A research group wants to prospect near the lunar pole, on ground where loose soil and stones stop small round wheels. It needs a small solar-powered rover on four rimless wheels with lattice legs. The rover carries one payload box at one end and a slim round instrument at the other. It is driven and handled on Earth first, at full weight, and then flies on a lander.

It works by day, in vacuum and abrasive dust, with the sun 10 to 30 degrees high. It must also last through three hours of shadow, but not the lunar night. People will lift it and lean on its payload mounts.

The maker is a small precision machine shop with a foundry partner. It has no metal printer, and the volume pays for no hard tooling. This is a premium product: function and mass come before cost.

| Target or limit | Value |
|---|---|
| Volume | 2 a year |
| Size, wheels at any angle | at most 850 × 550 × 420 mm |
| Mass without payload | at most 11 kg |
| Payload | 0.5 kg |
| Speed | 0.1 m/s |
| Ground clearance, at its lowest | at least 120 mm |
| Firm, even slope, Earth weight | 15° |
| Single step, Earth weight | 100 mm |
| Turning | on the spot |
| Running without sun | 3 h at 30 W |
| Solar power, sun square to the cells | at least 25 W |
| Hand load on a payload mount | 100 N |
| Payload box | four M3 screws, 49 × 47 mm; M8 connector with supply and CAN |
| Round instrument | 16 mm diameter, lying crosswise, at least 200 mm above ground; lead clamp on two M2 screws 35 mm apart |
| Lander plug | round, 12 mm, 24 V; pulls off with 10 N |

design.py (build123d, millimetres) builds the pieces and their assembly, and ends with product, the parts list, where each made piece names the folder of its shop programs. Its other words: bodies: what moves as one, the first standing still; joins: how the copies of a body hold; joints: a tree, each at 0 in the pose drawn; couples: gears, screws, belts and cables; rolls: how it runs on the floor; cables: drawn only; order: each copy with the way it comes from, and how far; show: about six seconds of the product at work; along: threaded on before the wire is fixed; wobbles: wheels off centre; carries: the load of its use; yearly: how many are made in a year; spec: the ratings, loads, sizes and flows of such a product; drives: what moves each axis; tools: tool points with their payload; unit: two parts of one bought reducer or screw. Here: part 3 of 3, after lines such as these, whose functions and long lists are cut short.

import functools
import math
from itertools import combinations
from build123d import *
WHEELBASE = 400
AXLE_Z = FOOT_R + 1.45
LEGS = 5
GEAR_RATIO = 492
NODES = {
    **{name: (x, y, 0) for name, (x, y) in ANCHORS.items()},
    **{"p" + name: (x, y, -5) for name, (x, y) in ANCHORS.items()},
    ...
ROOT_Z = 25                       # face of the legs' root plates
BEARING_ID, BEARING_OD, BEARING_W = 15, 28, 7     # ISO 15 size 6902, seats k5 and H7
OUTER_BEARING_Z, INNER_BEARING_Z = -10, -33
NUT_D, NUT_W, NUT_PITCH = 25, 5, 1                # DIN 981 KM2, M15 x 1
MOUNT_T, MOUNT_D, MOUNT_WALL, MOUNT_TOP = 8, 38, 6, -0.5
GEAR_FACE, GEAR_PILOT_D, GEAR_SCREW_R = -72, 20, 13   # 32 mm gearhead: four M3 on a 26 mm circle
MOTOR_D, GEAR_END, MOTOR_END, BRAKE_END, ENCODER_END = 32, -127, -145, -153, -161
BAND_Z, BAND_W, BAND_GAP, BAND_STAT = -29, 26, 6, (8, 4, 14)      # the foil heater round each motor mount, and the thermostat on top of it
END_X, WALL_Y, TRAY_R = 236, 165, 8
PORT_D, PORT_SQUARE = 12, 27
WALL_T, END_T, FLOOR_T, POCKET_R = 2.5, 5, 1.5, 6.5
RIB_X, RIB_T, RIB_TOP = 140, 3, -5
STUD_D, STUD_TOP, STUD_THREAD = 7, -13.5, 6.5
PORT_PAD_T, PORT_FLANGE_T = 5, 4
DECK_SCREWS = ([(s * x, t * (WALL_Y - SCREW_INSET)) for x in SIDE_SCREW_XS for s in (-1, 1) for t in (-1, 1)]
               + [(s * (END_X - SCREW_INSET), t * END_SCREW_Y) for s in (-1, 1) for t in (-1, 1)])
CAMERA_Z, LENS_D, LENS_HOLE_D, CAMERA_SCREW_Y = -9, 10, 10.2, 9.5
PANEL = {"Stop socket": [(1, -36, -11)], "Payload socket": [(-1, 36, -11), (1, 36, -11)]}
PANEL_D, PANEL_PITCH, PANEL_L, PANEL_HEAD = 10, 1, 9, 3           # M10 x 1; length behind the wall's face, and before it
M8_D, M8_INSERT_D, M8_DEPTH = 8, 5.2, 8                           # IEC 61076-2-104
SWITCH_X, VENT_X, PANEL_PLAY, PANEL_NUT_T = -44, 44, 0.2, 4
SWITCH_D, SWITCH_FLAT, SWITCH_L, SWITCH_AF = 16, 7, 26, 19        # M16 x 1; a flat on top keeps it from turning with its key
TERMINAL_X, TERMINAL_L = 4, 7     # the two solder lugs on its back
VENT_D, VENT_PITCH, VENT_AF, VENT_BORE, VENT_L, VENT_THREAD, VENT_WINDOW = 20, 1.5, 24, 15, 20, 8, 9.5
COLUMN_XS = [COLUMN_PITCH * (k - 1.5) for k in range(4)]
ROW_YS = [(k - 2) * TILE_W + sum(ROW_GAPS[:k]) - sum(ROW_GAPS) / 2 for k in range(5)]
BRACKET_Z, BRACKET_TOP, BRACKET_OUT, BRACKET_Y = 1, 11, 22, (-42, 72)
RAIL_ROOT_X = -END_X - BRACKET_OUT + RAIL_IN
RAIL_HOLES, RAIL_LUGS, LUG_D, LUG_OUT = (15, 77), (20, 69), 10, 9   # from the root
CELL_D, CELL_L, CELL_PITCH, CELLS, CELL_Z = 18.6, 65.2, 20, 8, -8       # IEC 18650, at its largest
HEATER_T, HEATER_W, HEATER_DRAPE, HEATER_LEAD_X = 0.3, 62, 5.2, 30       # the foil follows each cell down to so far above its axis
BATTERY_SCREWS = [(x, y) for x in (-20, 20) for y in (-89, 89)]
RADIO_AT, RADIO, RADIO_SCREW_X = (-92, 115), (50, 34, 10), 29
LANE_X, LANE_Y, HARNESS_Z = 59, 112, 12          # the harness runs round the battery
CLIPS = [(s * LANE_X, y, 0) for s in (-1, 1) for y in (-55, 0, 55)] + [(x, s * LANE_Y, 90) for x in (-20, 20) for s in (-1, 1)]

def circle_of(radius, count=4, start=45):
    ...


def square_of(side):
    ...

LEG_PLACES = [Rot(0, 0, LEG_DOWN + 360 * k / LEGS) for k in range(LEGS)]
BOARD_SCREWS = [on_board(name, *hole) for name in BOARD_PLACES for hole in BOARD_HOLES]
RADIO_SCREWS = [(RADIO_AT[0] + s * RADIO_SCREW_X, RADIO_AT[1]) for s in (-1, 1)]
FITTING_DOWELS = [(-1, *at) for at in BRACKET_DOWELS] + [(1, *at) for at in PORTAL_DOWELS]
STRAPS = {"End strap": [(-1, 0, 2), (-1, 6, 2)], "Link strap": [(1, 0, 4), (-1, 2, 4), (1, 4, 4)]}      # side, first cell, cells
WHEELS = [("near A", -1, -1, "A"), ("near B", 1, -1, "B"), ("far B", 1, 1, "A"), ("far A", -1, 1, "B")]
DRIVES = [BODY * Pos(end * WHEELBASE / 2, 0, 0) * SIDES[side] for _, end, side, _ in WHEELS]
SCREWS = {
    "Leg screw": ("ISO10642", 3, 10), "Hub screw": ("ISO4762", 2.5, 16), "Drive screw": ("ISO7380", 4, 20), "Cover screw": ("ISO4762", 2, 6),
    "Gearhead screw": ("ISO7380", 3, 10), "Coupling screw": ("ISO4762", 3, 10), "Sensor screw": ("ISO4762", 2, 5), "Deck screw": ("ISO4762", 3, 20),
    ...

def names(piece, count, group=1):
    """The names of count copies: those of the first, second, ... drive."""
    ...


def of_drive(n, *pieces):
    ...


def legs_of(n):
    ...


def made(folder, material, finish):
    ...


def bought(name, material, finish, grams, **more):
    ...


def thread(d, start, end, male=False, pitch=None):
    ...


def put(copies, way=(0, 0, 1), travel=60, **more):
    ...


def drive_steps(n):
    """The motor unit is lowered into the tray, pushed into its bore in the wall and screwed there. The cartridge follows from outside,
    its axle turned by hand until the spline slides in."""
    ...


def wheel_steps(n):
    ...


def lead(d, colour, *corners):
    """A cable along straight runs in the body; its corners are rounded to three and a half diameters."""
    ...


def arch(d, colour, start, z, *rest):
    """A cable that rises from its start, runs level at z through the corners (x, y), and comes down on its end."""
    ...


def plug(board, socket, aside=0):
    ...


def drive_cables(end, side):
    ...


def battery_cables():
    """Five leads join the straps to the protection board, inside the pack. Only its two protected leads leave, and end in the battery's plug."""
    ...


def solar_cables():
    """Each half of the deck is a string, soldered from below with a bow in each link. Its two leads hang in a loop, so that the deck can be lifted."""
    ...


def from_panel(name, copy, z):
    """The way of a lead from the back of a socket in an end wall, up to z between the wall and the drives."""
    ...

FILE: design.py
def heater_cables():
    """From the power board to the heater of each drive: those of the far side and of end B run in the lanes."""
    high, top = HARNESS_Z + 2, (MOUNT_D + HEATER_T + BAND_STAT[1]) / 2
    lanes = {"near A": [], "near B": [(-95, -LANE_Y), (100, -LANE_Y)],
             "far B": [(-95, 4 - LANE_Y), (LANE_X, 4 - LANE_Y), (LANE_X, 60)], "far A": [(-115, -66), (-LANE_X - 5, -66), (-LANE_X - 5, 60)]}
    cables = []
    for k, (name, end, side, _) in enumerate(WHEELS):
        start, x, y = plug("power", "drive heaters", (-6, 6, 2, -2)[k]), end * WHEELBASE / 2, side * (WALL_Y + BAND_Z)
        way = [(*at, high) for at in (start[:2], *lanes[name])]
        if side > 0:
            way += [(way[-1][0], 76, high + 4), (end * RIB_X, 76, high + 4)]
        cables.append(lead(1.6, "orange", start, *way, (x - end * 30, y, top), (x - end * BAND_STAT[0] / 2, y, top)))
    return cables


def arming_cables():
    """From the lugs of the key switch along the lane of end A."""
    cables = []
    for s in (-1, 1):
        lug, end, z = (SWITCH_X + s * TERMINAL_X, WALL_Y - SWITCH_L - TERMINAL_L, 0), plug("power", "arm", 4 * s), HARNESS_Z - 2 * s
        cables.append(lead(2, "red", lug, (lug[0], lug[1] - 10, 0), (lug[0], 100, 0), (5 - LANE_X, 75, z), (5 - LANE_X, -62, z),
                           (5 - LANE_X, -82, z + 7), (end[0], -104, z + 7), (*end[:2], z + 7), end))
    return cables


def harness():
    low, high, over_drives, port_y = HARNESS_Z - 2, HARNESS_Z + 2, 19.5, WALL_Y - PORT_PAD_T - 12
    stop, test, ground, camera_x = plug("power", "stop"), plug("computer", "test"), plug("charger", "ground"), END_X - END_T - 7
    radio, modem = plug("computer", "radio"), (RADIO_AT[0] - 15, RADIO_AT[1] + 8, STUD_TOP + RADIO[2] + 2)
    loop, payloads = from_panel("Stop socket", 0, over_drives), [plug("driver " + name, "payload") for name in "AB"]
    return [
        arch(3, "red", plug("power", "feed A"), low, (-LANE_X - 5, -68), (-LANE_X - 5, -44), plug("driver A", "feed")),
        arch(3, "red", plug("power", "feed B"), low, (-32, 4 - LANE_Y), (LANE_X - 5, 4 - LANE_Y), (LANE_X - 5, 14), plug("driver B", "feed")),
        arch(3, "grey", plug("power", "link"), high, (-LANE_X, -68), (-LANE_X, LANE_Y + 4), (32, LANE_Y + 4), plug("computer", "link")),
        arch(3, "red", plug("charger", "charge"), low, (35, -LANE_Y - 4), (-32, -LANE_Y - 4), plug("power", "charge")),
        lead(2, "yellow", *loop, (170, loop[0][1], over_drives), (70, -LANE_Y - 4, over_drives), (35, -LANE_Y - 4, high), (-80, -LANE_Y - 4, high),
             (-95, -LANE_Y - 4, high + 4), (*stop[:2], high + 4), stop),
        *[lead(2, "green", *from_panel("Payload socket", k, over_drives), (110 * (2 * k - 1), 36, over_drives), (*end[:2], over_drives), end) for k, end in enumerate(payloads)],
        lead(2, "orange", (0, -port_y, 0), (0, -130, 0), (75, -130, 0), (*ground[:2], 0), ground),
        lead(2, "grey", test, (*test[:2], 20), (60, 125, 20), (38, 132, 20), (20, 132, 0), (0, 132, 0), (0, port_y, 0)),
        arch(2, "purple", plug("computer", "can A"), low, (32, LANE_Y - 4), (-LANE_X - 5, LANE_Y - 4), (-LANE_X - 5, 44), plug("driver A", "can")),
        arch(2, "purple", plug("computer", "can B"), high + 0.5, (LANE_X + 5, 68), (LANE_X + 5, -12), plug("driver B", "can")),
        lead(2, "grey", radio, (*radio[:2], high), (48, LANE_Y - 4, high), (-30, LANE_Y - 4, high), (-50, LANE_Y - 4, high + 4), (*modem[:2], high + 4), modem),
        arch(2, "blue", plug("computer", "camera A"), low + 0.5, (48, LANE_Y), (-LANE_X - 9, LANE_Y), (-150, 60), (-150, 0), (-camera_x, 0, CAMERA_Z + 12)),
        arch(2, "blue", plug("computer", "camera B"), low + 0.5, (150, 60), (150, 0), (camera_x, 0, CAMERA_Z + 12))]


CABLES = (battery_cables() + solar_cables() + heater_cables() + arming_cables() + harness()
          + [cable for _, end, side, _ in WHEELS for cable in drive_cables(end, side)])

ALU, STEEL, PALE, GOLD = "aluminium 6061-T6", "alloy steel 42CrMo4", "#c9cbd8 anodised", "#d2caa0 anodised"
STRONG_ALU, STAINLESS, TITANIUM = "aluminium 7075-T6", "stainless steel 304", "titanium grade 2"
UNIT = (f"brushless servo motor 32 mm with Hall sensors, 12 V 15 W, vacuum grade, sold with its planetary gearhead {GEAR_RATIO}:1 for 8 Nm, "
        "magnetic detent brake 6 mNm, encoder and thermistor")

GEARMOTOR = {
    "Gearhead": bought(UNIT, STAINLESS, "steel", 105, threads=[thread(3, [x, y, GEAR_FACE], [x, y, GEAR_FACE - 6]) for x, y in circle_of(GEAR_SCREW_R)]),
    "Gearhead output": bought(UNIT, "steel C45", "steel", 105), "Sun pinion": bought(UNIT, "steel C45", "steel", 2),
    "Motor stator": bought(UNIT, "steel C45", "black paint", 40), "Motor rotor": bought(UNIT, "steel C45", "steel", 17),
    "Brake stator": bought(UNIT, "steel C45", "steel", 20), "Brake rotor": bought(UNIT, "steel C45", "steel", 8),
    "Encoder": bought(UNIT, "PBT-GF30", "black plastic", 8), "Encoder magnet": bought(UNIT, "steel C45", "nickel", 2),
}
NUMBERS = range(1, len(WHEELS) + 1)
TILES = names("Solar tile", len(COLUMN_XS) * len(ROW_YS))
STRAP_CELLS = {f"{name}-{k + 1}": (side, [f"Cell-{first + j + 1}" for j in range(cells)]) for name, rows in STRAPS.items() for k, (side, first, cells) in enumerate(rows)}
TOE = list((DRIVES[0] * Pos(0, 0, ROOT_Z) * LEG_PLACES[0] * Pos(NODES["toe"])).position)

product = {
    "name": "Lunar rover with four five-legged lattice wheels",
    "yearly": 2,
    "pieces": {
        "Leg A": made("leg_a", STEEL, "blackened steel"),
        "Leg B": made("leg_b", STEEL, "blackened steel"),
        "Hub": made("hub", TITANIUM, "#2e3033 paint"),
        "Axle": made("axle", STEEL, "nickel"),
        "Bearing housing": made("bearing_housing", TITANIUM, "steel"),     # it shrinks less than the bearings, so their outer rings stay free in the cold
        "Seal cover": made("seal_cover", STRONG_ALU, "aluminium"),
        "Motor mount": made("motor_mount", STRONG_ALU, "aluminium"),
        "Inner spacer": made("inner_spacer", "stainless steel 303", "stainless steel"),
        "Coupling": made("coupling", STEEL, "blackened steel"),
        "Tray": made("tray", ALU, "#dedfe8 paint"),
        "Spacer frame": made("spacer_frame", "phenolic laminate", "#e6e0d8 plastic"),
        "Dust seal": made("dust_seal", "foam", "#2a2622 foam"),
        "Deck": made("deck", ALU, GOLD),
        "Rail bracket": made("rail_bracket", ALU, PALE),
        "Near rail": made("near_rail", ALU, PALE),
        "Far rail": made("far_rail", ALU, PALE),
        "Portal": made("portal", ALU, PALE),
        "Head block": made("head_block", ALU, PALE),
        "Saddle": made("saddle", ALU, PALE),
        "Gusset": made("gusset", ALU, PALE),
        "Top plate": made("top_plate", ALU, PALE),
        "Keeper": made("keeper", ALU, PALE),
        "Keeper pad": made("keeper_pad", "foam", "black foam"),
        "Cradle": made("cradle", "PA12", "white plastic"),
        "Battery cover": made("battery_cover", "PA12", "white plastic"),
        "Floor blanket": made("floor_blanket", "fabric", "#c8a040 plastic"),
        "Battery blanket": made("battery_blanket", "fabric", "#c8a040 plastic"),
        "Deck blanket": made("deck_blanket", "fabric", "#c8a040 plastic"),
        "Belly blanket": made("belly_blanket", "fabric", "#dedfe8 plastic"),       # its outer layer is glass cloth, against stones
        "Battery clamp": made("battery_clamp", ALU, PALE),
        "Battery sleeve": made("battery_sleeve", "stainless steel 303", "stainless steel"),
        "Battery pad": made("battery_pad", "foam", "black foam"),
        "Lid pad": made("lid_pad", "foam", "black foam"),
        "End strap": made("end_strap", "copper", "copper"),
        "Link strap": made("link_strap", "copper", "copper"),
        "Power board": made("power_board", "FR4", "green plastic"),
        "Charger board": made("charger_board", "FR4", "green plastic"),
        "Computer board": made("computer_board", "FR4", "green plastic"),
        "Driver board": made("driver_board", "FR4", "green plastic"),
        "Angle sensor": made("angle_sensor", "FR4", "green plastic"),
        **GEARMOTOR,
        **{name: {"bought": f"{standard} M{d}x{length}", "finish": "blackened steel" if name == "Port screw" else "stainless steel"}
           for name, (standard, d, length) in SCREWS.items()},
        # The bearings are the stainless kind, with C3 clearance and a PFPE vacuum grease
        "Inner ring": {"bought": "BEARING 6902"},
        "Outer ring": {"bought": "BEARING 6902"},
        "Hub dowel": {"bought": "ISO2338 3x8"},
        "Leg dowel": {"bought": "ISO2338 3x10"},
        "Fitting dowel": {"bought": "ISO2338 3x10"},
        "Deck dowel": {"bought": "ISO2338 3x16"},
        "Cell": bought("lithium-ion cell 18650 with solder tags, 3.6 V 3.4 Ah", "steel DC01", "green plastic", 48),
        "Collar": bought("clamp collar 10 x 17 x 5 with its screw", STAINLESS, "stainless steel", 6),
        "Felt ring": bought("felt sealing ring 19 x 24 x 4", "felt", "white felt", 0.3),
        "Lip seal": bought("spring-loaded PTFE lip seal 19 x 25 x 4", "PTFE", "white plastic", 2),
        "Seal shim": bought("shim ring DIN 988 20 x 28 x 0.5", STAINLESS, "stainless steel", 1.2),
        "Wave spring": bought("nested wave spring 28 x 25, free length 4, 120 N at 2", "stainless spring steel 301", "stainless steel", 1.5, flexible=True),
        "Locknut": bought("self-locking bearing nut KM2, M15 x 1", STAINLESS, "stainless steel", 10, threads=[thread(BEARING_ID, [0, 0, 0], [0, 0, -NUT_W], pitch=NUT_PITCH)]),
        "Key": bought("parallel key DIN 6885 A 2 x 2 x 12", "steel C45", "steel", 0.3),
        "Ring magnet": bought("diametral SmCo ring magnet 26 x 17 x 4", "steel C45", "nickel", 10),
        "Solar tile": bought("triple-junction solar tile 115 x 62.5 on honeycomb backing, 2.3 V 0.7 A, with bypass diode and solder pads on its back", "glass", "#68696e paint", 20),
        "Grommet": bought("sealing grommet for a 6 mm hole and a wire of 1 mm", "silicone", "black rubber", 0.3),
        "Antenna": bought("2.4 GHz patch antenna in a black radome", "PC", "black plastic", 8),
        "Port": bought("sealed flush flange socket 12 mm for a plug that pulls off with 10 N, 6 poles, 3 A", ALU, "black anodised", 16,
                       threads=[thread(10, [0, 0, PORT_PAD_T - 0.5], [0, 0, -4], pitch=0.75), *[thread(1.6, [x, y, 0], [x, y, -PORT_FLANGE_T]) for x, y in square_of(PORT_SQUARE)]]),
        "Port plug": bought("screw-in dust cap M10 x 0.75", "PBT-GF30", "black plastic", 1, threads=[thread(10, [0, 0, PORT_PAD_T - 1], [0, 0, -4], True, 0.75)]),
        **{name: bought(f"sealed M8 socket, {poles} poles, 3 A, screw-in thread M10 x 1", STAINLESS, "stainless steel", 5,
                        threads=[thread(PANEL_D, [0, 0, 0], [0, 0, -END_T - 3], True, PANEL_PITCH), thread(M8_D, [0, 0, PANEL_HEAD], [0, 0, PANEL_HEAD - M8_DEPTH], pitch=1)])
           for name, poles in (("Stop socket", 3), ("Payload socket", 5))},
        "Flight plug": bought("sealed M8 bridging plug, 3 poles, in a flat screw cap", STAINLESS, "stainless steel", 4,
                              threads=[thread(M8_D, [0, 0, 0], [0, 0, 2 - M8_DEPTH], True, 1)]),
        "Arming switch": bought("sealed key switch M16 x 1 with solder lugs, 30 V 10 A, key free in both positions", ALU, "aluminium", 16,
                                threads=[thread(SWITCH_D, [0, 0, 0], [0, 0, -SWITCH_L], True, PANEL_PITCH)]),
        "Vent": bought("breather vent M20 x 1.5, bore 15, with a stainless filter mesh of 10 um", ALU, "aluminium", 7,
                       threads=[thread(VENT_D, [0, 0, 0], [0, 0, -VENT_THREAD], True, VENT_PITCH)]),
        **{name: bought(f"panel nut M{d} x {pitch}", STAINLESS, "stainless steel", grams, threads=[thread(d, [0, 0, 0], [0, 0, PANEL_NUT_T], pitch=pitch)])
           for name, d, pitch, grams in (("Switch nut", SWITCH_D, PANEL_PITCH, 3.5), ("Vent nut", VENT_D, VENT_PITCH, 6))},
        "Camera": bought("serial camera module 24 x 20, 5 V 0.5 W", ALU, "black plastic", 14,
                         threads=[thread(2, [x, 0, 0], [x, 0, -5]) for x in (-CAMERA_SCREW_Y, CAMERA_SCREW_Y)]),
        "Radio": bought("2.4 GHz radio modem, 5 V 2 W", ALU, "aluminium", 35),
        "Heater": bought("polyimide foil heater 14.4 V 5 W, self-adhesive, with two thermistors, thermal fuse, and a second element of 150 ohm "
                         "behind a bimetal thermostat (on under 5 C)", "PET", "#c8781e plastic", 8),
        "Drive heater": bought("polyimide foil heater 14.4 V 10 W, self-adhesive, with bimetal thermostat (on under -28 C) and thermal fuse", "PET", "#c8781e plastic", 3),
        "Protection board": bought("4S lithium-ion protection and balancing board, 10 A, with thermistor, five cell leads and a keyed JST VH plug", "FR4", "blue plastic", 18),
        "Cable clip": bought("low-outgassing stand-off wire saddle, for bonding with epoxy", "PPS-GF40", "#d8cfb8 plastic", 1.5),
    },
    "bodies": {
        "frame": ["Tray-1"],
        **{f"wheel {WHEELS[n - 1][0]}": legs_of(n) + of_drive(
            n, "Hub", ("Leg screw", 2 * LEGS), ("Leg dowel", 2 * LEGS), ("Hub screw", 4), "Collar", "Axle", "Hub dowel", ("Inner ring", 2), "Inner spacer", "Locknut",
            "Key", "Coupling", "Coupling screw", "Ring magnet", "Gearhead output") for n in NUMBERS},
        **{f"rotor {WHEELS[n - 1][0]}": of_drive(n, "Motor rotor", "Sun pinion", "Brake rotor", "Encoder magnet") for n in NUMBERS},
    },
    "joins": [
        *[[f"{a}-{n}", f"{b}-{n}", how] for n in NUMBERS for a, b, how in (
            ("Collar", "Axle", "clamp"), ("Hub dowel", "Axle", "press"), ("Ring magnet", "Coupling", "glue"), ("Lip seal", "Seal cover", "press"),
            ("Coupling", "Gearhead output", "clamp"), ("Drive heater", "Motor mount", "glue"))],
        *[[dowel, f"Hub-{n}", "press"] for n in NUMBERS for dowel in of_drive(n, ("Leg dowel", 2 * LEGS))],
        *[[ring_name, f"Axle-{n}", "press"] for n in NUMBERS for ring_name in of_drive(n, ("Inner ring", 2))],
        *[[dowel, "Tray-1", "press"] for dowel in names("Deck dowel", 2) + names("Fitting dowel", len(FITTING_DOWELS))],
        *[[tile_name, "Deck-1", "glue"] for tile_name in TILES],
        *[[clip_name, "Tray-1", "glue"] for clip_name in names("Cable clip", len(CLIPS))],
        *[[strap_name, cell_name, "solder"] for strap_name, (_, cells) in STRAP_CELLS.items() for cell_name in cells],     # soft solder, on the tags
        *[[sleeve_name, "Cradle-1", "glue"] for sleeve_name in names("Battery sleeve", len(BATTERY_SCREWS))],
        *[[name, "Battery cover-1", "glue"] for name in ("Cradle-1", "Battery pad-1", "Protection board-1", "Lid pad-1")],
        *[["Heater-1", cell_name, "glue"] for cell_name in names("Cell", CELLS)],
        ["Antenna-1", "Solar tile-17", "glue"], ["Dust seal-1", "Spacer frame-1", "glue"],
        ["Floor blanket-1", "Tray-1", "glue"], ["Battery blanket-1", "Battery clamp-1", "glue"],
        ["Belly blanket-1", "Tray-1", "glue"], ["Deck blanket-1", "Deck-1", "glue"],
        ["Grommet-1", "Deck-1", "snap"],
        ["Keeper pad-1", "Keeper-1", "glue"],
    ],
    "joints": [
        {"name": prefix + name, "type": "hinge", "on": "frame", "moves": f"{body} {name}", "at": [end * WHEELBASE / 2, side * (WALL_Y + z), AXLE_Z], "axis": [0, 1, 0]}
        for prefix, body, z in (("", "wheel", OUTER_BEARING_Z), ("motor ", "rotor", GEAR_END)) for name, end, side, _ in WHEELS],
    "couples": [{"follows": f"motor {WHEELS[n - 1][0]}", "drive": WHEELS[n - 1][0], "ratio": GEAR_RATIO, "between": of_drive(n, "Sun pinion", "Gearhead output"), "unit": True}
                for n in NUMBERS],
    # 17 and 24 mNm at the motor, which bears 25 mNm for good, through 492:1 at 60 % efficiency; 2950 rpm is 6 rpm at the wheel, 0.11 m/s.
    # Driven backward, the detent holds 4.9 Nm at the wheel.
    "drives": [{"joint": WHEELS[n - 1][0], "by": of_drive(n, "Motor stator", "Motor rotor"), "rated": 5, "peak": 7, "speed": 36, "brake": True} for n in NUMBERS],
    "rolls": {"along": [1, 0, 0], "wheels": [[WHEELS[n - 1][0], *legs_of(n)] for n in NUMBERS], "wobbles": True},
    "tools": [{"on": "Near rail-1", "at": [RAIL_ROOT_X - sum(RAIL_LUGS) / 2, 0, AXLE_Z + BRACKET_TOP], "payload_kg": 0.5}],
    "carries": [{"on": ["Near rail-1", "Far rail-1"], "newtons": 5}],
    # Rails: battery 14.4 V (12.6 to 16.4), 100 Wh, through its protection board, its plug, a 10 A fuse, an ideal diode and the key switch in the
    #   far wall, behind which all loads lie.
    #   Solar 23 V 1.4 A (two strings of ten tiles; 18 V at 105 C, and held under 27 V in the cold), or 24 V 1.6 A from the near port, into the
    #   charger board, which has three ways out: 1.8 A into the pack, 3 A fuse, while the thermistor on the cells reads 0 to 45 C; 16.7 V past the
    #   pack to the key switch, 3 A fuse, whatever the pack's temperature, but off while the near port is live; and the survival heater, 5 W,
    #   0.5 A fuse, which needs only its own thermostat.
    #   Motor rail 14.4 V, a 3 A fuse for each end, behind a switch that is on only while the stop loop is shut and the computer's watchdog is
    #   served; the rail rises in 3 ms, with 0.8 A, and is cut within 0.1 s. Pack heater 14.4 V 0.35 A, 1 A fuse, switched by the computer.
    #   Logic 5 V 1 A, 1 A fuse ahead of the converter: computer, radio and both cameras. Auxiliary 14.4 V: through a 2 A fuse the drivers'
    #   controllers and sensors, which stay on through a stop, and 0.5 A for each payload socket, 0.75 A fuse; through a 4 A fuse the four
    #   drive heaters, 0.7 A each. Both rails go off when the pack has fallen to 12.6 V (filtered over 40 ms), and come back at 14 V.
    # Stop: the loop runs through the socket at end B. In ground tests the emergency stop button, a pendant that is left out here, is plugged in
    #   there and cuts the drives; for flight the flat plug takes its place.
    # Flight: the key is turned on before launch, and the lander's plug sits in the near port in place of the cap. It brings 24 V and grounds the
    #   hold line, which keeps every rail off. The lander lifts that line for a check-out; when the plug pulls off, the rover starts by itself.
    # Each driver board takes one feed and one CAN cable, and serves the payload socket (supply and CAN) and the two drives of its end: motor (three
    #   phases, 1 A peak, cut off at 1.2 A), encoder with Hall sensors and the winding's thermistor, and angle sensor (3.3 V).
    #   The detent brakes are permanent magnets and have no leads. The far port is the computer's test socket.
    # Heat: the tray is the warm box of boards and gearmotors, blanketed above and below and parted from the deck by laminate (0.3 W/K); its white
    #   walls are the radiator. The rover works by day, under a polar sun of 10 to 30 degrees: the tray is then at -20 to 42 C, and at 49 C after
    #   hours of driving, while the array carries the load. In shadow it cools for an hour, and the drive heaters then hold it above -35 C
    #   against a loss of 32 to 40 W: three hours in all from a full pack. It is not made for the night. A pack that is flat and frozen gets
    #   3.8 W from a sun of 10 degrees, and takes a charge again after two hours.
    "cables": CABLES,
    "order": [
        {"put": ["Tray-1"]},
        put(names("Deck dowel", 2), travel=20), put(names("Fitting dowel", 2), (-1, 0, 0), 20), put(names("Fitting dowel", 2, 2), (1, 0, 0), 20),
        put(names("Cable clip", len(CLIPS))),
        {"group": "rails", "steps": [{"put": ["Rail bracket-1"]}, put(["Near rail-1", "Far rail-1"], travel=20), put(names("Rail screw", 2), (0, 0, -1), 20)]},
        put("@rails", (-1, 0, 0), 20), put(names("Fitting screw", 3), (-1, 0, 0), 30),
        {"group": "portal", "steps": [
            {"put": ["Portal-1"]}, put("Saddle-1", (1, 0, 0), 20), put("Head block-1", (-1, 0, 0), 20), put(names("Tie screw", 2), (-1, 0, 0), 40),
            put("Gusset-1", (1, 0, 0), 20), put("Gusset screw-1", (-1, 0, 0), 30), put("Top plate-1", travel=20), put(names("Plate screw", 6), travel=20)]},
        put("@portal", (1, 0, 0), 40), put(names("Fitting screw", 7)[3:], (1, 0, 0), 30),
        *[put(f"{name}-{k + 1}", (end, 0, 0), 30) for name, places in PANEL.items() for k, (end, _, _) in enumerate(places)],
        put(["Arming switch-1", "Vent-1"], (0, 1, 0), 40), put(["Switch nut-1", "Vent nut-1"], (0, -1, 0), 35),
        *[step for n, s in ((1, -1), (2, 1)) for step in (
            put(f"Camera-{n}", (-s, 0, 0), 20), put(names("Camera screw", 2, n), (s, 0, 0), 15),
            put(f"Port-{n}", (0, -s, 0), 15), put(names("Port screw", 4, n), (0, s, 0), 15))],
        *[step for n in NUMBERS for step in drive_steps(n)],
        put(["Power board-1", "Charger board-1", "Computer board-1", "Driver board-1", "Driver board-2", "Radio-1"]), put(names("Board screw", len(BOARD_SCREWS + RADIO_SCREWS))),
        put("Floor blanket-1"),
        {"group": "pack", "steps": [
            {"group": "cells", "steps": [{"put": names("Cell", CELLS)}, *[put(name, (side, 0, 0), 20) for name, (side, _) in STRAP_CELLS.items()], put("Heater-1")]},
            {"put": ["Cradle-1"]}, put(names("Battery sleeve", len(BATTERY_SCREWS)), travel=20), put("@cells"), put("Battery pad-1"), put("Battery cover-1"),
            put("Protection board-1", travel=20), put("Lid pad-1", travel=20)]},
        {"group": "hood", "steps": [{"put": ["Battery clamp-1"]}, put("Battery blanket-1")]},
        put("@pack"), put("@hood"), put(names("Battery screw", len(BATTERY_SCREWS))),
        {"put": ["Spacer frame-1"], "path": [[0, 0, 14], [-20, 0, 0], [0, 0, 60]]},
        {"put": ["Dust seal-1"], "path": [[0, 0, 14], [-20, 0, 0], [0, 0, 60]]},
        {"group": "deck", "steps": [{"put": ["Deck-1"]}, put("Grommet-1", travel=15), put(TILES, travel=20), put("Antenna-1", travel=20),
                                    put("Deck blanket-1", (0, 0, -1), 20)]},
        {"put": ["@deck"], "path": [[0, 0, 6], [-20, 0, 0], [0, 0, 60]]},
        put(names("Deck screw", len(DECK_SCREWS)), (0, 0, -1)), put("Belly blanket-1", (0, 0, -1), 20),
        *[step for n in NUMBERS for step in wheel_steps(n)],
        put("Port plug-1", (0, -1, 0), 20), put("Port plug-2", (0, 1, 0), 20), put("Flight plug-1", (1, 0, 0), 20),
        {"group": "keeper", "steps": [{"put": ["Keeper-1"]}, put("Keeper pad-1", (0, 0, -1), 20)]},
        put("@keeper", travel=30), put(names("Keeper screw", 2), travel=30),
    ],
    "show": [{"move": {"roll": 690}, "seconds": 6, "steady": True}],
    "spec": {"grams": 9500, "volts": 14.4, "watts": 30, "run_hours": 3, "hot": {"Heater-1": 40, **dict.fromkeys(names("Drive heater", len(WHEELS)), 0)},
             # at 9.5 kg, without payload: a stalled wheel, three times a wheel's share of the weight on one toe, a skid turn on two feet (47 N up and 28 N sideways),
             # and a hand on a rail and on the saddle
             "loads": [{"joint": WHEELS[0][0], "newton_metres": 7},
                       {"on": "Leg A-1", "newtons": 70, "way": [0, 0, 1], "at": TOE}, {"on": "Leg A-1", "newtons": 55, "way": [0, -0.51, 0.86], "at": TOE},
                       {"on": "Near rail-1", "newtons": 100, "way": [0, 0, -1]}, {"on": "Saddle-1", "newtons": 100, "way": [0, 0, -1]}]},
}
